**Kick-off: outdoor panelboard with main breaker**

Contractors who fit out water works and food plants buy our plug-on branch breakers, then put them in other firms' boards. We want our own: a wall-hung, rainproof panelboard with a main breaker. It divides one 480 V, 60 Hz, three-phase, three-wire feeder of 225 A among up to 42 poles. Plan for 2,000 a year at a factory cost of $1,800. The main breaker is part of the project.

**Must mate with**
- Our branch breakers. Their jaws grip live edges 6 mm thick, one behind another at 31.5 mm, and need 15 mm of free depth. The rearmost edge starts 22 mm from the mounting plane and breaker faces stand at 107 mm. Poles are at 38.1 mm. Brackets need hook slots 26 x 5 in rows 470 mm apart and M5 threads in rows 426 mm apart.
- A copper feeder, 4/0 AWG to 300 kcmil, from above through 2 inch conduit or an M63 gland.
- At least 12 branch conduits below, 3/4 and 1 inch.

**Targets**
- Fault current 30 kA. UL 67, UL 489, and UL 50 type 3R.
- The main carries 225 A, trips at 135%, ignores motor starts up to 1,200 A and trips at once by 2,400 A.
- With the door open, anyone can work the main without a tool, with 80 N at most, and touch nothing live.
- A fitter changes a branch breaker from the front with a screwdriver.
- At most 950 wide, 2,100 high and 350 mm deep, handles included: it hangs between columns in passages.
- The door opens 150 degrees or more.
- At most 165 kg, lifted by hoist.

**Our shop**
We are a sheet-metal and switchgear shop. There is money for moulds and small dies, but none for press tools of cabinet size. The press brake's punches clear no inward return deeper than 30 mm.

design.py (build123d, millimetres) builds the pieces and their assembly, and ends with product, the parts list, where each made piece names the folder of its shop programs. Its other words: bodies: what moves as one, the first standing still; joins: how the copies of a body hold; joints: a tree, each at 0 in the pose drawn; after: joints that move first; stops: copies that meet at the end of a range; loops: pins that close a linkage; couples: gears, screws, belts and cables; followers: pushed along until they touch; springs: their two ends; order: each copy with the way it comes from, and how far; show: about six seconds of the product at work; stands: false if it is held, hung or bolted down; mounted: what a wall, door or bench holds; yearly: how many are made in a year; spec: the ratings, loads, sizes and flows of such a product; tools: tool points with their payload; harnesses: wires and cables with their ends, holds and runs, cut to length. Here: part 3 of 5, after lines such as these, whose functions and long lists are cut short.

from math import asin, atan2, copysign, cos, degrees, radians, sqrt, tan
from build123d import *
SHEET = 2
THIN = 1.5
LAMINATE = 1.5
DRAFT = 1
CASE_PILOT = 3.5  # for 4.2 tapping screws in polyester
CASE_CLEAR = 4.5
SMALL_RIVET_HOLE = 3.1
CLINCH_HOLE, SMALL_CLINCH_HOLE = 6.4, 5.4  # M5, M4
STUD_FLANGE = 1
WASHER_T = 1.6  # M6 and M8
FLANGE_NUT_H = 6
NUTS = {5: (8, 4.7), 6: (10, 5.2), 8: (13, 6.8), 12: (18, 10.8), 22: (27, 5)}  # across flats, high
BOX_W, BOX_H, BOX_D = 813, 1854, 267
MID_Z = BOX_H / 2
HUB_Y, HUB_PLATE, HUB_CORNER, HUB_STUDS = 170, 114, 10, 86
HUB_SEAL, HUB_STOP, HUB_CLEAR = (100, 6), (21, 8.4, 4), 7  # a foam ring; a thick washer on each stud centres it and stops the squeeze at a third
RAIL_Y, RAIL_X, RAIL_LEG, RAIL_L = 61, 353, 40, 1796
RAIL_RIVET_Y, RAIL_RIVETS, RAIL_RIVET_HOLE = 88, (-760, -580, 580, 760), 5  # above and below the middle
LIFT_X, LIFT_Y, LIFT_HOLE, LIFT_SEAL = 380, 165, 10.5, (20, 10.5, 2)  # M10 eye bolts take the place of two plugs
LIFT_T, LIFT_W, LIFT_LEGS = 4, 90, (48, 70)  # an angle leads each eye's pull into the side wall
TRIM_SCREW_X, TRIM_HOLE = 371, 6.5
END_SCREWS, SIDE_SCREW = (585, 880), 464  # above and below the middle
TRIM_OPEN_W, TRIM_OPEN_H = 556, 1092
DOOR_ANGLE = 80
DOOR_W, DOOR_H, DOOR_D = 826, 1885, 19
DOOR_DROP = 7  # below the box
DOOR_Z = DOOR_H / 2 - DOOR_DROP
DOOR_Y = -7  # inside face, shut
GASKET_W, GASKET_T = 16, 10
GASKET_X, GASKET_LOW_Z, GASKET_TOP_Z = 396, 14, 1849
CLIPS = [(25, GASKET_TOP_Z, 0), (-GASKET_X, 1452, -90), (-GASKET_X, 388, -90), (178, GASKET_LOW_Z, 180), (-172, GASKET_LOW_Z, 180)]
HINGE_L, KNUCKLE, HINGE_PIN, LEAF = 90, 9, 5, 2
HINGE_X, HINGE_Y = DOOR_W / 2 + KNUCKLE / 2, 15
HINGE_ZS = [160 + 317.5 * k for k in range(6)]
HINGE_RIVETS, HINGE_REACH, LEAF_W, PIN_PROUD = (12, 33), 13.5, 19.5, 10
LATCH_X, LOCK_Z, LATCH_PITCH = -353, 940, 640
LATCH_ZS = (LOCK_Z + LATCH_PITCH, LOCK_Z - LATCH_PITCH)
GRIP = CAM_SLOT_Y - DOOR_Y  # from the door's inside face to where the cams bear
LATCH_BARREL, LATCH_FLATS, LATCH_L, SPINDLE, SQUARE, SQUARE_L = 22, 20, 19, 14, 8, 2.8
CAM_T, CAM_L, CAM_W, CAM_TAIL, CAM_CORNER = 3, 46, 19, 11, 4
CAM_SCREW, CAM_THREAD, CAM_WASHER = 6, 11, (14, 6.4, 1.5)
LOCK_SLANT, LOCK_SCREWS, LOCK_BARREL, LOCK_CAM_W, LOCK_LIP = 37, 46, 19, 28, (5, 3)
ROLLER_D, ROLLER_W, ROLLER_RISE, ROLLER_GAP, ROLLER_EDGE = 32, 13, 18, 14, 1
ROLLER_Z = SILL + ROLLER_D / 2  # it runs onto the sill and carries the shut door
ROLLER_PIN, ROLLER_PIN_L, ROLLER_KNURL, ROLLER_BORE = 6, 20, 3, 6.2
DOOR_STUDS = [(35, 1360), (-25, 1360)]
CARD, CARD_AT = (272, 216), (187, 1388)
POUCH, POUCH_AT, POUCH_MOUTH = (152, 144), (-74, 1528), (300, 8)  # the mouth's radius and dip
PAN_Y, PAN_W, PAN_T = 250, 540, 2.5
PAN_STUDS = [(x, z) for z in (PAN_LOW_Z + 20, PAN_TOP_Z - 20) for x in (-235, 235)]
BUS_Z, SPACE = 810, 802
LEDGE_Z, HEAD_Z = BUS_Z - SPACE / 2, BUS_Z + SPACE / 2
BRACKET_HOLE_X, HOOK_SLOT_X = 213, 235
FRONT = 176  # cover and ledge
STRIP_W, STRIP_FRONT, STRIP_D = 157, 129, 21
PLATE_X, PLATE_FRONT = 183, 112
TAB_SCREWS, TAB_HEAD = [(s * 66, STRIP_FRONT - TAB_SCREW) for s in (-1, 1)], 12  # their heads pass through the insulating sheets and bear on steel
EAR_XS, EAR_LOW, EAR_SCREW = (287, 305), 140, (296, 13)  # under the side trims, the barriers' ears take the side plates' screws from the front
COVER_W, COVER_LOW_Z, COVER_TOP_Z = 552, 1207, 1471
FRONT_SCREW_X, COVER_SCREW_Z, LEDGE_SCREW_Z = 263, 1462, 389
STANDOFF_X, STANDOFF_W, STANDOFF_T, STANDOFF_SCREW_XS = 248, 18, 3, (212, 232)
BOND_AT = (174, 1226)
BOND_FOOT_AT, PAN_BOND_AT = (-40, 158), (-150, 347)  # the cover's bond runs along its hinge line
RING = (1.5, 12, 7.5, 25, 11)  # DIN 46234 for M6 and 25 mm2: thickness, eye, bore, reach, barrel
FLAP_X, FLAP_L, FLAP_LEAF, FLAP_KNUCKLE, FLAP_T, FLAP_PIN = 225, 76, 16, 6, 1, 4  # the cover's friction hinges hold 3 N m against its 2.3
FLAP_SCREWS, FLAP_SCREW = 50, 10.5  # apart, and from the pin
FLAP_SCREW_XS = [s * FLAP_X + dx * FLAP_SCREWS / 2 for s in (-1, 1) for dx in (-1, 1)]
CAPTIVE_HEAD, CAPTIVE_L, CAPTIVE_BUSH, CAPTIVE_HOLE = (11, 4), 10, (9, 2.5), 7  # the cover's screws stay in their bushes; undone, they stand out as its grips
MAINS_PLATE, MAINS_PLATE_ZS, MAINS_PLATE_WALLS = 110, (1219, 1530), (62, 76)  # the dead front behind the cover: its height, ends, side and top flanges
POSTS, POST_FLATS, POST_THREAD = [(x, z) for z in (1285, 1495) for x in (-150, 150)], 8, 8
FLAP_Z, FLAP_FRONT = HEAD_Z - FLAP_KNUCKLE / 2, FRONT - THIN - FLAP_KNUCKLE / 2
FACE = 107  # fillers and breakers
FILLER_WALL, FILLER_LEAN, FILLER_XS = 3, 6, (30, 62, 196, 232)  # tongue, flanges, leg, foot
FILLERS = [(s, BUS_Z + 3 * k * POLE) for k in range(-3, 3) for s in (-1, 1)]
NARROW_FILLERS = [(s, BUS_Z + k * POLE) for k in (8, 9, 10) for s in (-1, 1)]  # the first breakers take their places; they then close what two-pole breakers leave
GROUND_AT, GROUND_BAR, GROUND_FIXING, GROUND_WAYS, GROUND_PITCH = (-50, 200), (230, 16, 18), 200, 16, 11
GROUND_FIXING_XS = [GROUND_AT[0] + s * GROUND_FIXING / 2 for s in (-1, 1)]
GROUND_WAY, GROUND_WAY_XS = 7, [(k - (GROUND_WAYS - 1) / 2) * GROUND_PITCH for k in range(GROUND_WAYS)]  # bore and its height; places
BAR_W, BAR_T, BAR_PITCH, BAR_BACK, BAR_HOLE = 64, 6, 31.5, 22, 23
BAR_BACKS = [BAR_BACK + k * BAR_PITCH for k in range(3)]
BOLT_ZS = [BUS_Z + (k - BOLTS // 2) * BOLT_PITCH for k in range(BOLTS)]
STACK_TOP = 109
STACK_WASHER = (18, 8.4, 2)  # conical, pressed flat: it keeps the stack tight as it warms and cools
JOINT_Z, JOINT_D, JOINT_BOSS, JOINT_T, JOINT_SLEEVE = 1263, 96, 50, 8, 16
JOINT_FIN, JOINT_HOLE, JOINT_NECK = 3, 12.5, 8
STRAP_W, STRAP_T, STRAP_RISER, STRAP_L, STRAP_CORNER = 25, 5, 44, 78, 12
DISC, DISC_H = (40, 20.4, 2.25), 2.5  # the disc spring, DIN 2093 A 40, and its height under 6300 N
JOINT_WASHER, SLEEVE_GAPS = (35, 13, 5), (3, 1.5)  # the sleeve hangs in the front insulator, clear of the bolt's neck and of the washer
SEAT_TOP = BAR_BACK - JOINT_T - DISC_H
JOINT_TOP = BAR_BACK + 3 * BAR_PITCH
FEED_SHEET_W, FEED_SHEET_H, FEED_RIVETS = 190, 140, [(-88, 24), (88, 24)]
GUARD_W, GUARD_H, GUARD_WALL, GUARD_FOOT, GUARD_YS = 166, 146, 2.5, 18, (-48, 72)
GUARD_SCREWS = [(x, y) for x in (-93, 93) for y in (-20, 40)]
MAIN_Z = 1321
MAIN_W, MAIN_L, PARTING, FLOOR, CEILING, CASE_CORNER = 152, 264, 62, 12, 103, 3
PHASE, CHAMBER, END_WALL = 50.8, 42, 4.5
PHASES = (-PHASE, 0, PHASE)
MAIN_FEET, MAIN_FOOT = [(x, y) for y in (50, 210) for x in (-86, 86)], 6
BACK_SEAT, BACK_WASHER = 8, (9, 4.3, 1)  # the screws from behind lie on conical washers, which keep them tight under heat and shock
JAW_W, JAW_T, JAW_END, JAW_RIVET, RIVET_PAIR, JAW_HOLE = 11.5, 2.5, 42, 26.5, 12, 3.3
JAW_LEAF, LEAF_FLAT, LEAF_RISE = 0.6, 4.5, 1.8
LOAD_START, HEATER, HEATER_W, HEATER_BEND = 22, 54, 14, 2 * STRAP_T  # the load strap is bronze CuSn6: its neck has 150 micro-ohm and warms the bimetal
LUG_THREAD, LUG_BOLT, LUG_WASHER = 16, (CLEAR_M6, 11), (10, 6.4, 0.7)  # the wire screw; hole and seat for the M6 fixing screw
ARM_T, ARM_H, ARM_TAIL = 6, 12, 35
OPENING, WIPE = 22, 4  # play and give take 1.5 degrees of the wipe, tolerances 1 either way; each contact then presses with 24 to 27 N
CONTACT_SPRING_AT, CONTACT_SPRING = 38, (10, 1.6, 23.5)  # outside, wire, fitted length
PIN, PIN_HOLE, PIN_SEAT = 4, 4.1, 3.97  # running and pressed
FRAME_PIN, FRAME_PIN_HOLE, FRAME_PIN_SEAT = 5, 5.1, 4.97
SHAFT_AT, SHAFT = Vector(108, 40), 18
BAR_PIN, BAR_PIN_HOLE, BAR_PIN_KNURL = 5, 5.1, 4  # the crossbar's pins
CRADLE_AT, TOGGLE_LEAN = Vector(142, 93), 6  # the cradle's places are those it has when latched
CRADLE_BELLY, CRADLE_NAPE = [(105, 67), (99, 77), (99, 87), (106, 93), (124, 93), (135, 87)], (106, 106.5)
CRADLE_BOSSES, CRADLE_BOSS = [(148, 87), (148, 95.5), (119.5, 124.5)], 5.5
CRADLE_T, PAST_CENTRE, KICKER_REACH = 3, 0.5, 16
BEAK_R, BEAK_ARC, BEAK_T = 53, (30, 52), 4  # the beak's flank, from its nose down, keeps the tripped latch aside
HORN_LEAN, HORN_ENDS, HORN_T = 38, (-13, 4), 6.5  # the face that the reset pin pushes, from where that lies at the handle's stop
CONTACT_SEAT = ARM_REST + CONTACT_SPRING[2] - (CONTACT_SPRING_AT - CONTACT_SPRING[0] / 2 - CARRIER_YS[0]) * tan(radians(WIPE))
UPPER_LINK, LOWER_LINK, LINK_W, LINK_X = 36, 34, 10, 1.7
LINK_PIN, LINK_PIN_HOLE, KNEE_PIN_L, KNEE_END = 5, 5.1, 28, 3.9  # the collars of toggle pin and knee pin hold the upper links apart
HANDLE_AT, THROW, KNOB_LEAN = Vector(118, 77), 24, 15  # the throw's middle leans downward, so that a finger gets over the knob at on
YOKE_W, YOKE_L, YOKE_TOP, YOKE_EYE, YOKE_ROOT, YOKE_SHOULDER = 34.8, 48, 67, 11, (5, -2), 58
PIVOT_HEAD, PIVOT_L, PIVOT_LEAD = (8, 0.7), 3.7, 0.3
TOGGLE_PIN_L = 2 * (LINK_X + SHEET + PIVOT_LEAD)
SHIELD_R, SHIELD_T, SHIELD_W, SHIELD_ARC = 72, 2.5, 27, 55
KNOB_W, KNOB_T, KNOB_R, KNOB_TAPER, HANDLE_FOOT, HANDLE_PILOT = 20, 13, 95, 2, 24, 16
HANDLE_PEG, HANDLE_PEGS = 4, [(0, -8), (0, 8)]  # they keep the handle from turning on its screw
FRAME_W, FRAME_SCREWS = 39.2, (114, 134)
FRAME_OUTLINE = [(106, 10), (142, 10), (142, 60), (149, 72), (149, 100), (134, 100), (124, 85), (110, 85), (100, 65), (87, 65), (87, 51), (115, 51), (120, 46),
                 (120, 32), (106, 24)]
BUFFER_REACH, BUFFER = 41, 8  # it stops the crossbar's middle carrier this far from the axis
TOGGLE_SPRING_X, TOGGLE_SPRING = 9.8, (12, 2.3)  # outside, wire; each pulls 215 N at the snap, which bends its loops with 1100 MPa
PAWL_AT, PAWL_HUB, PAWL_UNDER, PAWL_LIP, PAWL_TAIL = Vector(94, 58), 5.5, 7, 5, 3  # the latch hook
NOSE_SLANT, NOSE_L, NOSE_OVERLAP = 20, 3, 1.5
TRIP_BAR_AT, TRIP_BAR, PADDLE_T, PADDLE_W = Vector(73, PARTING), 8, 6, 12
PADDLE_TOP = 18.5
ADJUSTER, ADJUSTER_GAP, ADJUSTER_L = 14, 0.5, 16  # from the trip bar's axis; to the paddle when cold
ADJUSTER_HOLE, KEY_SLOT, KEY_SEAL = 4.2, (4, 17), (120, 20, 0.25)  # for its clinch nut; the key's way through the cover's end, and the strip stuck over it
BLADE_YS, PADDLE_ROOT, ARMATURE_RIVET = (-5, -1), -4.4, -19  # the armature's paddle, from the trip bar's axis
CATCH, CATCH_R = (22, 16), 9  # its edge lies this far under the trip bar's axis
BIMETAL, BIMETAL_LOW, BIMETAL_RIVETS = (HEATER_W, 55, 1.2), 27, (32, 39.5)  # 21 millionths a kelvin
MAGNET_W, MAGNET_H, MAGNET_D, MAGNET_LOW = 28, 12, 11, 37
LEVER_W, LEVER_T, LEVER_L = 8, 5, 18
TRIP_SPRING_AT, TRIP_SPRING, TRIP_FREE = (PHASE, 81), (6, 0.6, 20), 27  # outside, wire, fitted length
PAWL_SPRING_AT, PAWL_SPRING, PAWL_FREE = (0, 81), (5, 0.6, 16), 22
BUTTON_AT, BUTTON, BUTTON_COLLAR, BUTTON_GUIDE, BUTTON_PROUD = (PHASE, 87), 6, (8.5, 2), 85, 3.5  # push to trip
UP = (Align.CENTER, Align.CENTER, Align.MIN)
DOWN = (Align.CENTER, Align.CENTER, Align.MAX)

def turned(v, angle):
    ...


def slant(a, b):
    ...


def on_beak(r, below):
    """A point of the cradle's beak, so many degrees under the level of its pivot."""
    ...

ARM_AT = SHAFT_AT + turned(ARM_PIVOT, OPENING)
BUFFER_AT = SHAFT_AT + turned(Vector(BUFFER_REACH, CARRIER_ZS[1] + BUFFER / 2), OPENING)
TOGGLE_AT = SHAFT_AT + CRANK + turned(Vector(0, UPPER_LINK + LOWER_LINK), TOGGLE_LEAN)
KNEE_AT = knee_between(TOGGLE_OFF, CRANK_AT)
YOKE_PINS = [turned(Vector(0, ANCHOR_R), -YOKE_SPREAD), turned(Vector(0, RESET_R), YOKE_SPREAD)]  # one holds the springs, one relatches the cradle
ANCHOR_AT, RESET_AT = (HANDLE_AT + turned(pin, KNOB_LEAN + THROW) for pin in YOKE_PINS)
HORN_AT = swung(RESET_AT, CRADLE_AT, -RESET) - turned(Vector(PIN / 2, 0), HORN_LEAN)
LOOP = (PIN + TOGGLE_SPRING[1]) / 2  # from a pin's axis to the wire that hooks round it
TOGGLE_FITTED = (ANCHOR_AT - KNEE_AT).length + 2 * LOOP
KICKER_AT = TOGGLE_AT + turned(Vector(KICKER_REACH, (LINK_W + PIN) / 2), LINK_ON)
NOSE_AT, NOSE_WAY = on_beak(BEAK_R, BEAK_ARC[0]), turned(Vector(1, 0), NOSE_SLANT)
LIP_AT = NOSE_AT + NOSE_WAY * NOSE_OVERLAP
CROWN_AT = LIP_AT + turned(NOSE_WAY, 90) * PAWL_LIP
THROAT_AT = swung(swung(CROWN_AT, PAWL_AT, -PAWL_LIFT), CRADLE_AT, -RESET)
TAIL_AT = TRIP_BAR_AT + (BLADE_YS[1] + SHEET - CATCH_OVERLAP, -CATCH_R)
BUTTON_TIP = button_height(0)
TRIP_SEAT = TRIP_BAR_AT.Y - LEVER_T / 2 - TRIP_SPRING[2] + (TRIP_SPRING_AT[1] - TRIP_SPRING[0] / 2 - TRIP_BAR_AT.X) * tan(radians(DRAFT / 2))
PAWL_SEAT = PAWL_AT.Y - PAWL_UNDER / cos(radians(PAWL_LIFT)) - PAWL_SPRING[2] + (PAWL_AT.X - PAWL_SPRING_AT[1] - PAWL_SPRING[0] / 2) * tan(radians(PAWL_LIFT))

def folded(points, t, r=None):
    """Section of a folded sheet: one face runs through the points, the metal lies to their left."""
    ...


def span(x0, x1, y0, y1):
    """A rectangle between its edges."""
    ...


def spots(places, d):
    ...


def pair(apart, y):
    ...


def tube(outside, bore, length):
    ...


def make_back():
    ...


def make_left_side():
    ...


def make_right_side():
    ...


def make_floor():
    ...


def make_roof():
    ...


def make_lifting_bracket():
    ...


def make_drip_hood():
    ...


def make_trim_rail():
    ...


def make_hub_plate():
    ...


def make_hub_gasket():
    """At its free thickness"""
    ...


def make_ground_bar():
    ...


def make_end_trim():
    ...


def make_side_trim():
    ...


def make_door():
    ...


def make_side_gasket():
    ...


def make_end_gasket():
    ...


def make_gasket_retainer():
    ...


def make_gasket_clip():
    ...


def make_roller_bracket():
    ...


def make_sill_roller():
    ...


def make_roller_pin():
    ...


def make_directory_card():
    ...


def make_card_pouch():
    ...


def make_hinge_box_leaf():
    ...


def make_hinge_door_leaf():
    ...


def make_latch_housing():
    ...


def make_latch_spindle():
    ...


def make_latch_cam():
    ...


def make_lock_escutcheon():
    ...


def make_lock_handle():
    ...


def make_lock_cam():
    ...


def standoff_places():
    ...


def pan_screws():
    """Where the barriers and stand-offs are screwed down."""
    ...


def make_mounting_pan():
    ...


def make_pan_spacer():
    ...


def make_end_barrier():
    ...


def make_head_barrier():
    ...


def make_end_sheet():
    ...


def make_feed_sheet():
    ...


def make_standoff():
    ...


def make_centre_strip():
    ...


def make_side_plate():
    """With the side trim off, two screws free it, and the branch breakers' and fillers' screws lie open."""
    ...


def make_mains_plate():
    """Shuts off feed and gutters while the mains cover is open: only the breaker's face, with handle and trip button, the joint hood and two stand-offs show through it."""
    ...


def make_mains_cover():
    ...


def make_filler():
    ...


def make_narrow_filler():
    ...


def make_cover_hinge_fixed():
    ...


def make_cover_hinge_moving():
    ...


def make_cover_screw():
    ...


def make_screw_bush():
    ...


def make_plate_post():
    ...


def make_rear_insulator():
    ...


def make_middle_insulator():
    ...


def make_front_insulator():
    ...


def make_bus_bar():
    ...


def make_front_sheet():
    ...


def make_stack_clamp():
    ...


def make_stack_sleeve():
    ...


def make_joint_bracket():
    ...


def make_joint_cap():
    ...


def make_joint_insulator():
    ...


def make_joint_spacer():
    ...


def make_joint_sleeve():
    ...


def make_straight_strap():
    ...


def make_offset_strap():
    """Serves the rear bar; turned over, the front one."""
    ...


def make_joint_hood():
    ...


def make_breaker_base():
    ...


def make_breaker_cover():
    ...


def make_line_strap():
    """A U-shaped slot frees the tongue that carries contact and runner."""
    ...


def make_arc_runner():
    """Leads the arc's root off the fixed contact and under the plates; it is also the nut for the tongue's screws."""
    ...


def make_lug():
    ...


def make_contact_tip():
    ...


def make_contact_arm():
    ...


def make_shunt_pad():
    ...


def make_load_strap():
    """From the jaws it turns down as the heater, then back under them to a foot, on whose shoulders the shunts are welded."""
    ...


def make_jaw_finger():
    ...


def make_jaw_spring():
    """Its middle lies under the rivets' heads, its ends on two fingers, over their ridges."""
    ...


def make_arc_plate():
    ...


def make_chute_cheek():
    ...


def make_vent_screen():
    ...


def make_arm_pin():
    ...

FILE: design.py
def make_mechanism_frame():
    x = FRAME_W / 2
    with BuildPart() as frame:
        extrude(Plane.XZ * folded([(-x, FACE), (-x, FLOOR), (x, FLOOR), (x, FACE)], SHEET), -MAIN_L)
        with BuildSketch(Plane.YZ) as side:
            Polygon(*FRAME_OUTLINE, align=None)
            fillet(side.vertices().filter_by_position(Axis.Y, FLOOR, FACE), 2)
            add(spots([HANDLE_AT], PIN_SEAT), mode=Mode.SUBTRACT)
            add(spots([CRADLE_AT, BUFFER_AT, PAWL_AT], FRAME_PIN_SEAT), mode=Mode.SUBTRACT)
        extrude(amount=FRAME_W, both=True, mode=Mode.INTERSECT)
        extrude(spots([(0, y) for y in FRAME_SCREWS], SMALL_CLINCH_HOLE), FACE, mode=Mode.SUBTRACT)
    return frame.part


def make_cradle(stock=0):
    """Carries the toggle. Its beak's nose is held by the latch hook; the handle's reset pin pushes on its horn."""
    nose = NOSE_AT + turned(NOSE_WAY, 90) * stock
    heel, toe, root = on_beak(BEAK_R - BEAK_T, BEAK_ARC[1]), on_beak(BEAK_R, BEAK_ARC[1]), nose + NOSE_WAY * NOSE_L
    belly, bosses, nape = [Vector(p) for p in CRADLE_BELLY], [Vector(p) for p in CRADLE_BOSSES], Vector(CRADLE_NAPE)
    horn = [HORN_AT + turned(Vector(p), HORN_LEAN) for p in ((0, HORN_ENDS[0]), (0, HORN_ENDS[1]), (-HORN_T, HORN_ENDS[1]))]
    chin = THROAT_AT + (THROAT_AT - root)
    with BuildPart() as cradle:
        with BuildSketch(Plane.YZ.shift_origin((0, -CRADLE_AT.X, -CRADLE_AT.Y))) as side:
            with BuildLine():
                Polyline(toe, heel, *belly, *bosses, nape, *horn, chin, root, nose)
                RadiusArc(nose, toe, -BEAK_R)
            make_face()
            for corners, r in (([*belly, *bosses, nape], CRADLE_BOSS), (horn, 2), ([heel], 1.5), ([toe, root], 0.5)):
                fillet([side.vertices().sort_by_distance(corner)[0] for corner in corners], r)
            for at, d in ((CRADLE_AT, FRAME_PIN_HOLE), (TOGGLE_AT, LINK_PIN_HOLE), (KICKER_AT, PIN_SEAT)):
                add(spots([at], d), mode=Mode.SUBTRACT)
        extrude(amount=CRADLE_T / 2, both=True)
    return cradle.part


def link(length, t, top_hole, foot_hole):
    with BuildPart() as part:
        with BuildSketch(Plane.YZ):
            with Locations((length / 2, 0)):
                SlotCenterToCenter(length, LINK_W)
            Circle(top_hole / 2, mode=Mode.SUBTRACT)
            add(spots([(length, 0)], foot_hole), mode=Mode.SUBTRACT)
        extrude(amount=t / 2, both=True)
    return part.part


def make_upper_link():
    return link(UPPER_LINK, SHEET, PIN_SEAT, PIN_SEAT)


def make_lower_link():
    return link(LOWER_LINK, CRADLE_T, LINK_PIN_HOLE, BAR_PIN_HOLE)


def link_pin(length, end):
    """The upper links are pressed on from both ends, up to a collar that is 0.4 longer than the eye it runs in."""
    with BuildPart() as pin:
        Cylinder(end / 2, length)
        chamfer(pin.edges().filter_by(GeomType.CIRCLE), PIVOT_LEAD)
        Cylinder(PIN / 2, 2 * (LINK_X + SHEET))
        Cylinder(LINK_PIN / 2, 2 * LINK_X)
    return pin.part


def make_toggle_pin():
    return link_pin(TOGGLE_PIN_L, PIN)


def make_knee_pin():
    return link_pin(KNEE_PIN_L, KNEE_END)


def make_cradle_spacer():
    return tube(BUFFER, FRAME_PIN + 0.2, FRAME_W / 2 - SHEET - CRADLE_T / 2 - 0.1)


def make_arm_buffer():
    return tube(BUFFER, FRAME_PIN + 0.2, FRAME_W - 2 * SHEET - 0.2)


def make_handle_yoke():
    x, flank = YOKE_W / 2, [YOKE_ROOT, (YOKE_L / 2, YOKE_SHOULDER), (YOKE_L / 2, YOKE_TOP + 1)]
    with BuildPart() as yoke:
        extrude(Plane.XZ * folded([(x, -YOKE_EYE), (x, YOKE_TOP), (-x, YOKE_TOP), (-x, -YOKE_EYE)], THIN), YOKE_L, both=True)
        with BuildSketch(Plane.YZ):
            Polygon(*flank, *[(-y, z) for y, z in flank[::-1]], align=None)
            Circle(YOKE_EYE / 2)
            Circle(PIN_HOLE / 2, mode=Mode.SUBTRACT)
            add(spots(YOKE_PINS, PIN_SEAT), mode=Mode.SUBTRACT)
        extrude(amount=YOKE_W, both=True, mode=Mode.INTERSECT)
        Cylinder(CASE_CLEAR / 2, YOKE_TOP, align=UP, mode=Mode.SUBTRACT)
        extrude(spots(HANDLE_PEGS, HANDLE_PEG + 0.3), YOKE_TOP, mode=Mode.SUBTRACT)
    return yoke.part


def make_yoke_pivot():
    with BuildPart() as pivot:
        Cylinder(PIVOT_HEAD[0] / 2, PIVOT_HEAD[1], align=UP)
        Cylinder(PIN / 2, PIVOT_L, align=DOWN)
        chamfer(pivot.edges().sort_by(Axis.Z)[0], PIVOT_LEAD)
    return pivot.part


def make_breaker_handle():
    outer = SHIELD_R + SHIELD_T
    with BuildPart() as handle:
        with BuildSketch(Plane.YZ):  # the shield keeps the bezel's slot shut
            Circle(outer)
            Circle(SHIELD_R, mode=Mode.SUBTRACT)
            reach = 2 * outer * tan(radians(SHIELD_ARC))
            Polygon((0, 0), (reach, 2 * outer), (-reach, 2 * outer), align=None, mode=Mode.INTERSECT)
        extrude(amount=SHIELD_W / 2, both=True)
        extrude(Plane.XY.offset(outer) * span(-SHIELD_W / 2, SHIELD_W / 2, -outer, outer), -outer, taper=DRAFT, mode=Mode.INTERSECT)
        extrude(Plane.XY.offset(SHIELD_R + 0.5) * span(-KNOB_W / 2, KNOB_W / 2, -HANDLE_FOOT / 2, HANDLE_FOOT / 2), YOKE_TOP - SHIELD_R - 0.5, taper=KNOB_TAPER)
        extrude(Plane.XY.offset(SHIELD_R) * span(-KNOB_W / 2, KNOB_W / 2, -KNOB_T / 2, KNOB_T / 2), KNOB_R - SHIELD_R, taper=KNOB_TAPER)
        fillet(handle.edges().group_by(Axis.Z)[-1], 2)
        extrude(Plane.XY.offset(YOKE_TOP) * spots(HANDLE_PEGS, HANDLE_PEG), -THIN, taper=DRAFT)
        extrude(Plane.XY.offset(YOKE_TOP) * spots([(0, 0)], CASE_PILOT + 0.1), HANDLE_PILOT, taper=DRAFT / 2, mode=Mode.SUBTRACT)
    return handle.part


def coil(outside, wire, length):
    return tube(outside, outside - 2 * wire, length)


def make_toggle_spring():
    with BuildPart() as spring:
        add(coil(*TOGGLE_SPRING, TOGGLE_FITTED))
        extrude(Plane.XZ * spots([(0, LOOP), (0, TOGGLE_FITTED - LOOP)], PIN), TOGGLE_SPRING[0], both=True, mode=Mode.SUBTRACT)  # the eyes of its loops
    return spring.part


def make_contact_spring():
    return coil(*CONTACT_SPRING)


# ======== Main breaker: trip unit
def make_trip_spring():
    return coil(*TRIP_SPRING)


def make_latch_spring():
    return coil(*PAWL_SPRING)


def make_bimetal():
    with BuildPart() as strip:
        with BuildSketch():
            RectangleRounded(*BIMETAL[:2], 1, align=(Align.CENTER, Align.MIN))
            add(spots([(0, z - BIMETAL_LOW) for z in BIMETAL_RIVETS], SMALL_RIVET_HOLE), mode=Mode.SUBTRACT)
            add(spots([(0, TRIP_BAR_AT.Y + ADJUSTER - BIMETAL_LOW)], ADJUSTER_HOLE), mode=Mode.SUBTRACT)
        extrude(amount=BIMETAL[2])
    return strip.part


def make_magnet_yoke():
    """A U round the heater, on a tail that shares the bimetal's rivets."""
    x = MAGNET_W / 2
    with BuildPart() as yoke:
        extrude(folded([(-x, MAGNET_D), (-x, 0), (x, 0), (x, MAGNET_D)], SHEET), MAGNET_H)
        extrude(Plane.XZ * span(-HEATER_W / 2, HEATER_W / 2, BIMETAL_LOW - MAGNET_LOW, 0), -SHEET)
        fillet(yoke.edges().filter_by(Axis.Y).filter_by_position(Axis.X, -HEATER_W / 2, HEATER_W / 2), SHEET)
        extrude(Plane.XZ * spots([(0, z - MAGNET_LOW) for z in BIMETAL_RIVETS], SMALL_RIVET_HOLE), -SHEET, mode=Mode.SUBTRACT)
    return yoke.part


def make_armature():
    with BuildPart() as armature:
        with BuildSketch():
            RectangleRounded(MAGNET_W, MAGNET_H, 1)
            add(spots(pair(RIVET_PAIR, 0), SMALL_RIVET_HOLE), mode=Mode.SUBTRACT)
        extrude(amount=SHEET)
    return armature.part


def make_trip_catch(stock=0):
    """Its ground edge bears the latch hook's tail just ahead of the trip bar's axis, so that the bar need not lift it."""
    width, height = CATCH
    edge = -CATCH_R - ARMATURE_RIVET
    with BuildPart() as catch:
        with BuildSketch() as outline:
            add(span(-width / 2, width / 2, edge - height, edge + stock))
            fillet(outline.vertices(), 1)
            add(spots(pair(RIVET_PAIR, 0), SMALL_RIVET_HOLE), mode=Mode.SUBTRACT)
        extrude(amount=SHEET)
    return catch.part


def make_trip_bar():
    (back, front), low = BLADE_YS, MAGNET_LOW - TRIP_BAR_AT.Y
    with BuildPart() as bar:
        Cylinder(TRIP_BAR / 2, 2 * PHASE + CHAMBER - 1, rotation=(0, 90, 0))
        for x in PHASES:  # a paddle behind for the armature, one in front for the bimetal's screw
            extrude(Plane.XZ * span(x - PADDLE_W, x + PADDLE_W, PADDLE_ROOT, -1), -front)
            extrude(Plane.XZ.offset(-front) * span(x - PADDLE_W, x + PADDLE_W, low, 0), front - back, taper=DRAFT)
            extrude(Plane.XZ * span(x - PADDLE_W / 2, x + PADDLE_W / 2, 0, PADDLE_TOP), PADDLE_T / 2, both=True)
            extrude(Plane.XZ.offset(-front) * spots([(x + dx, z) for dx, z in pair(RIVET_PAIR, ARMATURE_RIVET)], SMALL_RIVET_HOLE), front - back, taper=-DRAFT,
                    mode=Mode.SUBTRACT)
        with BuildSketch(Plane.XZ):  # the lever between return spring and trip button
            with Locations((BUTTON_AT[0], 0)):
                Rectangle(LEVER_W, LEVER_T)
        extrude(amount=-LEVER_L, taper=DRAFT / 2)
    return bar.part


def make_latch_hook(stock=0):
    """A bell crank: its lip holds the cradle's nose, its tail lies on the trip catch, and its spring lifts the tail."""
    tip, lip, hub = TAIL_AT - PAWL_AT - (0, stock), LIP_AT - PAWL_AT - turned(NOSE_WAY, 90) * stock, PAWL_HUB
    crown, throat = CROWN_AT - PAWL_AT, lip - NOSE_WAY * NOSE_L
    step = [tip + (PAWL_TAIL, 0), Vector(tip.X + PAWL_TAIL, -PAWL_UNDER)]
    front, back = [Vector(hub, -PAWL_UNDER), Vector(hub, 1)], [crown - NOSE_WAY * hub, Vector(-hub - 1, 4)]
    with BuildPart() as hook:
        with BuildSketch(Plane.YZ) as side:
            with BuildLine():
                Polyline(tip, *step, *front, throat, lip, crown, *back, tip + (0, PAWL_TAIL + stock), close=True)
            make_face()
            for corners, r in ((front + back, 3), ([*step, throat], 0.5)):
                fillet([side.vertices().sort_by_distance(corner)[0] for corner in corners], r)
            Circle(FRAME_PIN_HOLE / 2, mode=Mode.SUBTRACT)
        extrude(amount=CRADLE_T / 2, both=True)
    return hook.part


# ======== Standard parts
def pan_head(d, length, head, high, point):
    with BuildPart() as screw:
        Cylinder(head / 2, high, align=UP)
        fillet(screw.edges().sort_by(Axis.Z)[-1], 0.55 * high)
        Cylinder(d / 2, length - point[0], align=DOWN)
        with Locations((0, 0, -length)):
            Cone(point[1] / 2, d / 2, point[0], align=UP)
        with Locations((0, 0, high)):
            for turn in (0, 90):  # cross recess
                Box(0.5 * head, 0.12 * head, high, rotation=(0, 0, turn), mode=Mode.SUBTRACT)
    return screw.part


def make_pan_screw(d, length):
    return pan_head(d, length, *{4: (8, 3.1), 5: (9.5, 3.7), 6: (12, 4.6)}[d], (0.5, d - 1))


def make_tapping_screw(d, length):
    return pan_head(d, length, 8, 3.5, (0.8 * d, 0.2 * d))


def hexagon(flats, high, bore):
    with BuildPart() as part:
        with BuildSketch():
            RegularPolygon(flats / 2, 6, major_radius=False)
        extrude(amount=high)
        Cone(flats / 2 + 1.7 * high, flats / 2 - 0.1, high, align=UP, mode=Mode.INTERSECT)
        if bore:
            Hole(bore / 2)
    return part.part


def make_nut(d):
    return hexagon(*NUTS[d], d)


def make_flange_nut():
    with BuildPart() as nut:
        add(hexagon(10, FLANGE_NUT_H, 6))
        with BuildSketch(Plane.XZ):
            Polygon((3, 0), (7.1, 0), (7.1, 1.1), (3, 2.9), align=None)
        revolve(axis=Axis.Z)
    return nut.part


def make_hex_screw(d, length):
    with BuildPart() as screw:
        add(hexagon(*{6: (10, 4), 10: (16, 6.4)}[d], 0))
        Cylinder(d / 2, length, align=DOWN)
    return screw.part


def make_weld_nut():
    with BuildPart() as nut:
        Box(17, 17, 8, align=UP)
        chamfer(nut.edges().filter_by(Axis.Z), 1.5)
        Hole(10 / 2)
    return nut.part


def socketed(d, low, high, key):
    with BuildPart() as part:
        with Locations((0, 0, low)):
            Cylinder(d / 2, high - low, align=UP)
        with BuildSketch(Plane.XY.offset(high)):
            RegularPolygon(key / 2, 6, major_radius=False)
        extrude(amount=-0.7 * key, mode=Mode.SUBTRACT)
    return part.part


def make_set_screw(d, length):
    return socketed(d, -length, 0, d / 2)


def make_cap_screw(d, length):
    with BuildPart() as screw:
        add(socketed({5: 8.5, 6: 10}[d], 0, d, d - 1))
        Cylinder(d / 2, length, align=DOWN)
    return screw.part


def make_carriage_bolt(d, length, head, high, neck, thread, shank):
    dome = (head**2 / 4 + high**2) / (2 * high)
    with BuildPart() as bolt:
        with Locations((0, 0, high - dome)):
            Sphere(dome)
        split(bisect_by=Plane.XY, keep=Keep.TOP)
        Box(d, d, neck, align=DOWN)
        Cylinder(shank / 2, length - thread, align=DOWN)
        with Locations((0, 0, thread - length)):
            Cylinder(d / 2, thread, align=DOWN)
    return bolt.part


def make_weld_stud(d, length):
    with BuildPart() as stud:
        Cylinder({4: 5.5, 6: 7.5, 8: 9}[d] / 2, STUD_FLANGE, align=UP)
        Cylinder(d / 2, length, align=UP)
        chamfer(stud.edges().sort_by(Axis.Z)[-1], 0.1 * d)
    return stud.part


def make_rivet(d, grip):
    r, high = 0.875 * d, 0.6 * d
    dome = (r**2 + high**2) / (2 * high)
    with BuildPart() as rivet:
        with BuildSketch(Plane.XZ):
            with BuildLine():
                RadiusArc((0, high), (r, 0), dome)
                Polyline((r, 0), (d / 2, 0), (d / 2, -grip), (r, -grip))
                RadiusArc((r, -grip), (0, -grip - high), dome)
                Line((0, -grip - high), (0, high))
            make_face()
        revolve(axis=Axis.Z)
    return rivet.part


def make_blind_rivet(d, head, high):
    """As set through two sheets; its closed end keeps rain out."""
    r, back, bulb, bore = d / 2, -2 * SHEET, 0.7 * d, 0.3 * d
    with BuildPart() as rivet:
        with BuildSketch(Plane.XZ):
            with BuildLine():
                Polyline((head / 2, high / 3), (head / 2, 0), (r, 0), (r, back), (bulb, back), (bulb, back - r / 2), (r, back - r),
                         (r, back - d), (0, back - d), (0, 0), (bore, 0), (bore, high))
                RadiusArc((bore, high), (head / 2, high / 3), head / 2)
            make_face()
        revolve(axis=Axis.Z)
    return rivet.part


def make_dowel(d, length):
    with BuildPart() as dowel:
        Cylinder(d / 2, length, align=UP)
        chamfer(dowel.edges().filter_by(GeomType.CIRCLE), 0.1 * d)
    return dowel.part


def make_clinch_nut(d):
    body, high, shank = {3: (6.3, 1.5, ADJUSTER_HOLE), 4: (7.9, 2, SMALL_CLINCH_HOLE), 5: (8.7, 2, CLINCH_HOLE)}[d]
    with BuildPart() as nut:
        Cylinder(body / 2, high, align=UP)
        Cylinder(shank / 2, 0.9, align=DOWN)
        Hole(d / 2)
    return nut.part


def make_ring_terminal(t, eye, bore, reach, barrel):
    with BuildPart() as terminal:
        with BuildSketch():
            Circle(eye / 2)
            add(span(0, reach - barrel / 2, -bore / 2 - t / 2, bore / 2 + t / 2))
            Circle(6.5 / 2, mode=Mode.SUBTRACT)
        extrude(amount=t)
        with Locations((reach, 0, bore / 2 + 1.5 * t)):
            add(tube(bore + 2 * t, bore, barrel), rotation=(0, -90, 0))
    return terminal.part


def make_disc_spring():
    outside, bore, t = DISC
    with BuildPart() as disc:
        with BuildSketch(Plane.XZ):
            Polygon((outside / 2, 0), (outside / 2, t), (bore / 2, DISC_H), (bore / 2, DISC_H - t), align=None)
        revolve(axis=Axis.Z)
    return disc.part


# ======== Places
FLIP = Rot(0, 180, 0)
ACROSS, UPWARD, DOWNWARD = Rot(0, 90, 0), Rot(-90, 0, 0), Rot(90, 0, 0)  # where a piece's Z then points
SWING = Pos(HINGE_X, HINGE_Y) * Rot(0, 0, DOOR_ANGLE) * Pos(-HINGE_X, -HINGE_Y)


def hand(side):
    """A piece for the right or the top, turned round for the left or the bottom."""
    return Rot(0, 0, 0 if side > 0 else 180)


def upright(x, y, z):
    return Pos(x, y, z + DOOR_DROP)


def in_box(x, z, y):
    return upright(x, y, z) * Rot(90, 0, 0)


def in_door(x, z, rise=0):
    return SWING * in_box(x, z, DOOR_Y + rise) * FLIP


def on_pan(x, z, rise=0):
    return in_box(x, z, PAN_Y - rise)

def on_back(x, z, rise=0):
    return in_box(x, z, BOX_D - SHEET - rise)


def in_main(x, at, angle=0):
    y, rise = tuple(at)[:2]
    return on_pan(x, MAIN_Z + y, rise) * Rot(angle, 0, 0)


def pin_in_main(at, length, x=0):
    return in_main(x - length / 2, at) * ACROSS


SIDES = (-1, 1)
HUB_STUD_PLACES = [(x * HUB_STUDS / 2, HUB_Y + y * HUB_STUDS / 2) for x in SIDES for y in SIDES]
TRIM_SCREWS = [(s * TRIM_SCREW_X, MID_Z + up * dz, RAIL_Y - (SHEET if dz == SIDE_SCREW else 0)) for dz in (*END_SCREWS, SIDE_SCREW) for up in SIDES
               for s in SIDES]
PAN_SCREW_SEATS = [THIN] * 8 + [STANDOFF_T] * 8
BACK_HEAD = BACK_SEAT - BACK_WASHER[2]
JAW_GRIP = STRAP_T + 2 * (JAW_T + LEAF_RISE + JAW_LEAF)
HEATER_GRIP = SHEET + STRAP_T + BIMETAL[2]
ARMATURE_GRIP = SHEET + BLADE_YS[1] - BLADE_YS[0]
COVER_BOND = on_pan(*BOND_AT, FRONT - THIN) * FLIP
EARTH_STUDS = [on_pan(BOND_FOOT_AT[0], HEAD_Z + THIN, BOND_FOOT_AT[1]) * UPWARD, on_pan(*PAN_BOND_AT) * Rot(0, 0, -90)]
RINGS = [COVER_BOND * Pos(0, 0, FLANGE_NUT_H), *[stud * Pos(0, 0, WASHER_T) for stud in EARTH_STUDS]]  # a washer round each weld flange seats the terminal
CAM_FACES = [in_door(LATCH_X, z, rise + CAM_T) for z, rise in zip((*LATCH_ZS, LOCK_Z), (LATCH_L, LATCH_L, GRIP))]
LOCK_TURN = Rot(0, 0, 180 + LOCK_SLANT)
TOGGLE_SPRINGS = [in_main(s * TOGGLE_SPRING_X, KNEE_AT, slant(KNEE_AT, ANCHOR_AT) - 90) * Pos(0, 0, -LOOP) * Rot(0, 0, 90) for s in SIDES]
CONTACT_SPRINGS = [in_main(x, SHAFT_AT, OPENING) * Pos(0, CONTACT_SPRING_AT, CONTACT_SEAT - CONTACT_SPRING[2]) for x in PHASES]
TRIP_SPRING_PLACE = in_main(TRIP_SPRING_AT[0], (TRIP_SPRING_AT[1], TRIP_SEAT))
PAWL_SPRING_PLACE = in_main(PAWL_SPRING_AT[0], (PAWL_SPRING_AT[1], PAWL_SEAT))
SHUNT_PADS = [in_main(x, ARM_AT, OPENING - WIPE) * Pos(0, -ARM_TAIL, ARM_H / 2) for x in PHASES]
HANDLE_PLACE = in_main(0, HANDLE_AT, KNOB_LEAN + THROW)
EAR_SCREWS = [(s * EAR_SCREW[0], z) for z in (LEDGE_Z - EAR_SCREW[1], HEAD_Z + EAR_SCREW[1]) for s in SIDES]
BARRIERS = [(LEDGE_Z, DOWNWARD), (HEAD_Z, UPWARD)]  # their faces toward the breaker spaces, and the way through them
BUTTON_PLACE = in_main(BUTTON_AT[0], (BUTTON_AT[1], BUTTON_TIP))

if __name__ == "__main__":
    rail, lift_bracket, end_trim, side_trim = make_trim_rail(), make_lifting_bracket(), make_end_trim(), make_side_trim()
    side_gasket, end_gasket, clip, roller_bracket = make_side_gasket(), make_end_gasket(), make_gasket_clip(), make_roller_bracket()
    box_leaf, door_leaf = make_hinge_box_leaf(), make_hinge_door_leaf()
    latch_housing, latch_spindle, latch_cam, latch_nut = make_latch_housing(), make_latch_spindle(), make_latch_cam(), make_nut(22)
    pan_spacer, standoff, side_plate, filler, narrow_filler = make_pan_spacer(), make_standoff(), make_side_plate(), make_filler(), make_narrow_filler()
    flap_fixed, flap_moving = make_cover_hinge_fixed(), make_cover_hinge_moving()
    bus_bar, middle_insulator, stack_clamp, stack_sleeve = make_bus_bar(), make_middle_insulator(), make_stack_clamp(), make_stack_sleeve()
    joint_insulator, joint_spacer, offset_strap, disc = make_joint_insulator(), make_joint_spacer(), make_offset_strap(), make_disc_spring()
    line_strap, load_strap, lug, tip, arm = make_line_strap(), make_load_strap(), make_lug(), make_contact_tip(), make_contact_arm()
    finger, jaw_spring, bimetal, magnet, armature = make_jaw_finger(), make_jaw_spring(), make_bimetal(), make_magnet_yoke(), make_armature()
    arc_plate, cheek, screen, runner, shunt_pad = make_arc_plate(), make_chute_cheek(), make_vent_screen(), make_arc_runner(), make_shunt_pad()
    upper_link, cradle_spacer, yoke_pivot = make_upper_link(), make_cradle_spacer(), make_yoke_pivot()
    toggle_spring, contact_spring = make_toggle_spring(), make_contact_spring()
    nut6, nut8, washer6, washer8, clinch = make_nut(6), make_nut(8), tube(12, 6.4, WASHER_T), tube(16, 8.4, WASHER_T), make_clinch_nut(5)
    flange_nut, clinch4, hub_stop, cam_washer, back_washer = make_flange_nut(), make_clinch_nut(4), tube(*HUB_STOP), tube(*CAM_WASHER), tube(*BACK_WASHER)
    stud4, stud6, long_stud6, stud8 = make_weld_stud(4, 12), make_weld_stud(6, 12), make_weld_stud(6, 30), make_weld_stud(8, 30)
    short_screw5, screw5, ring_terminal = make_pan_screw(5, 8), make_pan_screw(5, 12), make_ring_terminal(*RING)
    rail_rivet, lift_nut, lift_seal, lift_plug, nut5 = make_blind_rivet(4.8, 9.5, 2), make_weld_nut(), tube(*LIFT_SEAL), make_hex_screw(10, 16), make_nut(5)
    short_screw4, screw4, line_screw, clinch3 = make_pan_screw(4, 6), make_pan_screw(4, 10), make_pan_screw(4, 14), make_clinch_nut(3)
    cover_screw, screw_bush, plate_post, door_rivet = make_cover_screw(), make_screw_bush(), make_plate_post(), make_rivet(4, SHEET + LEAF)
    hex_screw, cap_screw, lug_washer = make_hex_screw(6, 12), make_cap_screw(6, 16), tube(*LUG_WASHER)
    case_tapper, case_screw = make_tapping_screw(4.2, 13), make_cap_screw(5, 40)
    set3, set6, set16 = make_set_screw(3, ADJUSTER_L), make_set_screw(6, 12), make_set_screw(16, 20)
    hinge_rivet, sheet_rivet, jaw_rivet = make_blind_rivet(4, 8, 1.7), make_rivet(4, THIN + LAMINATE), make_rivet(3, JAW_GRIP)
    heater_rivet, armature_rivet, catch_rivet = make_rivet(3, HEATER_GRIP), make_rivet(3, ARMATURE_GRIP), make_rivet(3, ARMATURE_GRIP + SHEET)
    stack_bolt, stack_washer = make_carriage_bolt(8, 130, 20, 4.5, 5, 28, 7.2), tube(*STACK_WASHER)
    yoke_pin, frame_pin, arm_pin = make_dowel(PIN, 35), make_dowel(FRAME_PIN, 40), make_arm_pin()

    assembly = Compound(children=[
        in_box(0, MID_Z, BOX_D) * make_back(),  # Back-1
        in_box(-BOX_W / 2, MID_Z, BOX_D) * make_left_side(),  # Left side-1
        in_box(BOX_W / 2, MID_Z, BOX_D) * make_right_side(),  # Right side-1
        in_box(0, 0, 0) * make_floor(),  # Floor-1
        in_box(0, BOX_H, 0) * hand(-1) * make_roof(),  # Roof-1
        in_box(0, BOX_H, 0) * make_drip_hood(),  # Drip hood-1
        *[in_box(s * TRIM_SCREW_X, MID_Z, RAIL_Y) * hand(s) * rail for s in SIDES],  # Trim rail
        *[in_box(x, z, y + SHEET) * FLIP * clinch for x, z, y in TRIM_SCREWS],  # Rail nut
        *[upright(s * BOX_W / 2, RAIL_RIVET_Y, MID_Z + dz) * Rot(0, 90 * s, 0) * rail_rivet for s in SIDES for dz in RAIL_RIVETS],  # Rail rivet
        *[upright(s * LIFT_X, LIFT_Y, BOX_H - SHEET) * hand(s) * lift_bracket for s in SIDES],  # Lifting bracket
        *[upright(s * LIFT_X, LIFT_Y, BOX_H - SHEET - LIFT_T) * FLIP * lift_nut for s in SIDES],  # Lifting nut
        *[upright(s * LIFT_X, LIFT_Y, BOX_H) * lift_seal for s in SIDES],  # Plug washer
        *[upright(s * LIFT_X, LIFT_Y, BOX_H + LIFT_SEAL[2]) * lift_plug for s in SIDES],  # Roof plug
        *[on_back(x, z) * stud8 for x, z in PAN_STUDS],  # Pan stud
        *[upright(x, y, BOX_H) * stud6 for x, y in HUB_STUD_PLACES],  # Hub stud
        *[upright(x, y, BOX_H) * hub_stop for x, y in HUB_STUD_PLACES],  # Hub washer
        upright(0, HUB_Y, BOX_H + (HUB_STOP[2] - HUB_SEAL[1]) / 2) * make_hub_gasket(),  # Hub gasket-1
        upright(0, HUB_Y, BOX_H + HUB_STOP[2]) * make_hub_plate(),  # Hub plate-1
        *[upright(x, y, BOX_H + HUB_STOP[2] + SHEET) * nut6 for x, y in HUB_STUD_PLACES],  # Hub nut
        on_back(*GROUND_AT) * make_ground_bar(),  # Ground bar-1
        *[on_back(x, GROUND_AT[1]) * long_stud6 for x in GROUND_FIXING_XS],  # Ground stud
        *[on_back(x, GROUND_AT[1], GROUND_BAR[2]) * flange_nut for x in GROUND_FIXING_XS],  # Ground nut
        *[on_back(GROUND_AT[0] + x, GROUND_AT[1], GROUND_BAR[2] + 3) * set6 for x in GROUND_WAY_XS],  # Ground screw
        *[upright(HINGE_X, HINGE_Y, z) * box_leaf for z in HINGE_ZS],  # Hinge box leaf
        *[upright(BOX_W / 2 + LEAF, HINGE_Y + HINGE_REACH, z - dz) * ACROSS * hinge_rivet for z in HINGE_ZS for dz in HINGE_RIVETS],  # Box rivet
        *[in_box(0, MID_Z + s * TRIM_OPEN_H / 2, RAIL_Y) * hand(s) * end_trim for s in SIDES],  # End trim
        *[in_box(s * TRIM_OPEN_W / 2, MID_Z, RAIL_Y - SHEET) * hand(s) * side_trim for s in SIDES],  # Side trim
        *[in_box(x, z, y - SHEET) * short_screw5 for x, z, y in TRIM_SCREWS],  # Trim screw

        SWING * in_box(0, DOOR_Z, DOOR_Y) * make_door(),  # Door-1
        *[SWING * upright(HINGE_X, HINGE_Y, z) * door_leaf for z in HINGE_ZS],  # Hinge door leaf
        *[SWING * upright(DOOR_W / 2 + LEAF, HINGE_Y - HINGE_REACH, z + dz) * ACROSS * door_rivet for z in HINGE_ZS for dz in HINGE_RIVETS],  # Door rivet
        *[in_door(s * GASKET_X, (GASKET_LOW_Z + GASKET_TOP_Z) / 2) * Rot(0, 0, 90) * side_gasket for s in SIDES],  # Side gasket
        *[in_door(0, z) * end_gasket for z in (GASKET_LOW_Z, GASKET_TOP_Z)],  # End gasket
        in_door(0, GASKET_TOP_Z + GASKET_W / 2) * make_gasket_retainer(),  # Gasket retainer-1
        *[in_door(x, z) * Rot(0, 0, turn) * Pos(0, -GASKET_W / 2) * clip for x, z, turn in CLIPS],  # Gasket clip
        *[in_door(0, ROLLER_Z) * hand(s) * Pos(ROLLER_GAP / 2, 0) * roller_bracket for s in SIDES],  # Roller bracket
        in_door(0, ROLLER_Z, ROLLER_RISE) * ACROSS * make_sill_roller(),  # Sill roller-1
        in_door(-ROLLER_PIN_L / 2, ROLLER_Z, ROLLER_RISE) * FLIP * ACROSS * make_roller_pin(),  # Roller pin-1
        *[in_door(x, z) * stud4 for x, z in DOOR_STUDS],  # Door stud
        in_door(*CARD_AT) * make_directory_card(),  # Directory card-1
        in_door(*POUCH_AT) * make_card_pouch(),  # Card pouch-1
        *[in_door(LATCH_X, z) * latch_housing for z in LATCH_ZS],  # Latch housing
        *[in_door(LATCH_X, z) * latch_spindle for z in LATCH_ZS],  # Latch spindle
        *[in_door(LATCH_X, z) * latch_nut for z in LATCH_ZS],  # Latch nut
        *[in_door(LATCH_X, z, LATCH_L) * latch_cam for z in LATCH_ZS],  # Latch cam
        in_door(LATCH_X, LOCK_Z) * make_lock_escutcheon(),  # Lock escutcheon-1
        in_door(LATCH_X, LOCK_Z) * LOCK_TURN * make_lock_handle(),  # Lock handle-1
        in_door(LATCH_X, LOCK_Z, GRIP) * LOCK_TURN * make_lock_cam(),  # Lock cam-1
        *[in_door(LATCH_X, LOCK_Z + s * LOCK_SCREWS / 2) * short_screw5 for s in SIDES],  # Lock screw
        *[place * cam_washer for place in CAM_FACES],  # Cam washer
        *[place * Pos(0, 0, CAM_WASHER[2]) * hex_screw for place in CAM_FACES],  # Cam screw

        on_pan(0, BUS_Z) * make_mounting_pan(),  # Mounting pan-1
        *[on_back(x, z) * pan_spacer for x, z in PAN_STUDS],  # Pan spacer
        *[on_pan(x, z) * washer8 for x, z in PAN_STUDS],  # Pan washer
        *[on_pan(x, z, WASHER_T) * nut8 for x, z in PAN_STUDS],  # Pan nut
        *[on_pan(x, z, seat) * short_screw5 for (x, z), seat in zip(pan_screws(), PAN_SCREW_SEATS)],  # Pan screw
        on_pan(0, LEDGE_Z) * hand(-1) * make_end_barrier(),  # End barrier-1
        on_pan(0, LEDGE_Z - THIN) * DOWNWARD * make_end_sheet(),  # End sheet-1
        on_pan(0, HEAD_Z) * make_head_barrier(),  # Head barrier-1
        on_pan(0, HEAD_Z + THIN + LAMINATE) * DOWNWARD * make_feed_sheet(),  # Feed sheet-1
        *[on_pan(x, z, rise) * out * Pos(0, 0, THIN + LAMINATE) * sheet_rivet for z, out in BARRIERS for x, rise in FEED_RIVETS],  # Sheet rivet
        *[on_pan(x, z, FRONT - THIN) * FLIP * clinch for x, z in EAR_SCREWS],  # Ear nut
        *[on_pan(s * STANDOFF_X, z) * hand(s) * standoff for s, z in standoff_places()],  # Standoff
        *[on_pan(s * FRONT_SCREW_X, z, FRONT - THIN - STANDOFF_T) * FLIP * clinch for s, z in standoff_places()],  # Standoff nut
        *[on_pan(s * FRONT_SCREW_X, LEDGE_SCREW_Z, FRONT) * short_screw5 for s in SIDES],  # Ledge screw
        on_pan(0, BUS_Z, STRIP_FRONT) * make_centre_strip(),  # Centre strip-1
        *[on_pan(s * PLATE_X, BUS_Z, PLATE_FRONT) * hand(s) * side_plate for s in SIDES],  # Side plate
        *[on_pan(x, z, FRONT + THIN) * short_screw5 for x, z in EAR_SCREWS],  # Ear screw
        *[on_pan(x, z, rise) * out * Pos(0, 0, -THIN) * FLIP * clinch for z, out in BARRIERS for x, rise in TAB_SCREWS],  # Tab nut
        *[on_pan(x, z, rise) * out * Pos(0, 0, THIN) * short_screw5 for z, out in BARRIERS for x, rise in TAB_SCREWS],  # Tab screw
        *[on_pan(0, z) * hand(s) * filler for s, z in FILLERS],  # Filler
        *[on_pan(0, z) * hand(s) * narrow_filler for s, z in NARROW_FILLERS],  # Narrow filler
        *[on_pan(s * BRACKET_HOLE_X, z, FILLER_WALL) * short_screw5 for s, z in FILLERS + NARROW_FILLERS],  # Filler screw
        *[on_pan(x, z) * plate_post for x, z in POSTS],  # Plate post
        on_pan(0, MAIN_Z, MAINS_PLATE) * make_mains_plate(),  # Mains plate-1
        *[on_pan(x, z, MAINS_PLATE + THIN) * short_screw5 for x, z in POSTS],  # Plate screw
        on_pan(0, COVER_LOW_Z, FRONT - THIN) * make_mains_cover(),  # Mains cover-1
        *[on_pan(s * FLAP_X, FLAP_Z, FLAP_FRONT) * flap_fixed for s in SIDES],  # Cover hinge fixed
        *[on_pan(s * FLAP_X, FLAP_Z, FLAP_FRONT) * flap_moving for s in SIDES],  # Cover hinge moving
        *[on_pan(x, HEAD_Z + THIN, FLAP_FRONT - FLAP_SCREW) * UPWARD * clinch4 for x in FLAP_SCREW_XS],  # Hinge nut
        *[on_pan(x, HEAD_Z - FLAP_T, FLAP_FRONT - FLAP_SCREW) * DOWNWARD * short_screw4 for x in FLAP_SCREW_XS],  # Hinge screw
        *[on_pan(s * FRONT_SCREW_X, COVER_SCREW_Z, FRONT) * screw_bush for s in SIDES],  # Screw bush
        *[on_pan(s * FRONT_SCREW_X, COVER_SCREW_Z, FRONT + CAPTIVE_BUSH[1]) * cover_screw for s in SIDES],  # Cover screw
        on_pan(*BOND_AT, FRONT) * washer6,  # Bond washer-1
        on_pan(*BOND_AT, FRONT + WASHER_T) * make_pan_screw(6, 20),  # Bond screw-1
        *[place * flange_nut for place in (COVER_BOND, RINGS[0] * Pos(0, 0, RING[0]))],  # Bond nut
        *[place * stud6 for place in EARTH_STUDS],  # Earth stud
        *[place * washer8 for place in EARTH_STUDS],  # Earth washer
        *[place * ring_terminal for place in RINGS[:2]],  # Cover terminal
        RINGS[2] * ring_terminal,  # Pan terminal-1
        *[place * Pos(0, 0, RING[0]) * flange_nut for place in RINGS[1:]],  # Earth nut

        on_pan(0, BUS_Z, -PAN_T) * FLIP * stack_clamp,  # Stack clamp-1
        on_pan(0, BUS_Z, STACK_TOP + LAMINATE) * stack_clamp,  # Stack clamp-2
        on_pan(0, BUS_Z) * make_rear_insulator(),  # Rear insulator-1
        *[on_pan(0, BUS_Z, back) * bus_bar for back in BAR_BACKS],  # Bus bar
        *[on_pan(0, BUS_Z, back + BAR_T) * middle_insulator for back in BAR_BACKS[:2]],  # Middle insulator
        on_pan(0, BUS_Z, BAR_BACKS[2] + BAR_T) * make_front_insulator(),  # Front insulator-1
        on_pan(0, BUS_Z, STACK_TOP) * make_front_sheet(),  # Front sheet-1
        *[on_pan(0, z, -PAN_T - SHEET) * FLIP * stack_bolt for z in BOLT_ZS],  # Stack bolt
        *[on_pan(0, z, 0.5) * stack_sleeve for z in BOLT_ZS],  # Stack sleeve
        *[on_pan(0, z, STACK_TOP + LAMINATE + SHEET) * stack_washer for z in BOLT_ZS],  # Stack washer
        *[on_pan(0, z, STACK_TOP + LAMINATE + SHEET + STACK_WASHER[2]) * nut8 for z in BOLT_ZS],  # Stack nut

        on_pan(0, JOINT_Z) * make_joint_bracket(),  # Joint bracket-1
        on_pan(0, JOINT_Z, SEAT_TOP - SHEET) * FLIP * make_carriage_bolt(12, 130, 30, 6.5, JOINT_NECK, 36, 10.9),  # Joint bolt-1
        on_pan(0, JOINT_Z, SEAT_TOP + DISC_H) * FLIP * disc,  # Disc spring-1
        on_pan(0, JOINT_Z, JOINT_TOP) * disc,  # Disc spring-2
        on_pan(0, JOINT_Z, SEAT_TOP - SHEET + JOINT_NECK + SLEEVE_GAPS[0]) * make_joint_sleeve(),  # Joint sleeve-1
        *[on_pan(0, JOINT_Z, back - JOINT_T) * joint_insulator for back in BAR_BACKS],  # Joint insulator
        on_pan(0, JOINT_Z, BAR_BACKS[0] + BAR_T + STRAP_T / 2) * offset_strap,  # Offset strap-1
        on_pan(0, JOINT_Z, BAR_BACKS[1] + BAR_T + STRAP_T / 2) * make_straight_strap(),  # Straight strap-1
        on_pan(0, JOINT_Z, BAR_BACKS[2] + BAR_T + STRAP_T / 2) * FLIP * offset_strap,  # Offset strap-2
        *[on_pan(0, JOINT_Z, back + BAR_T + STRAP_T) * joint_spacer for back in BAR_BACKS],  # Joint spacer
        on_pan(0, JOINT_Z, JOINT_TOP - JOINT_T) * make_joint_cap(),  # Joint cap-1
        on_pan(0, JOINT_Z, JOINT_TOP + DISC_H) * tube(*JOINT_WASHER),  # Joint washer-1
        on_pan(0, JOINT_Z, JOINT_TOP + DISC_H + JOINT_WASHER[2]) * make_nut(12),  # Joint nut-1
        on_pan(0, JOINT_Z) * make_joint_hood(),  # Joint hood-1
        *[on_pan(x, JOINT_Z + y, GUARD_WALL) * short_screw5 for x, y in GUARD_SCREWS],  # Hood screw

        in_main(0, (0, 0)) * make_breaker_base(),  # Breaker base-1
        *[in_main(x, (y, MAIN_FOOT)) * screw5 for x, y in MAIN_FEET],  # Breaker screw
        in_main(0, (0, 0)) * make_breaker_cover(),  # Breaker cover-1
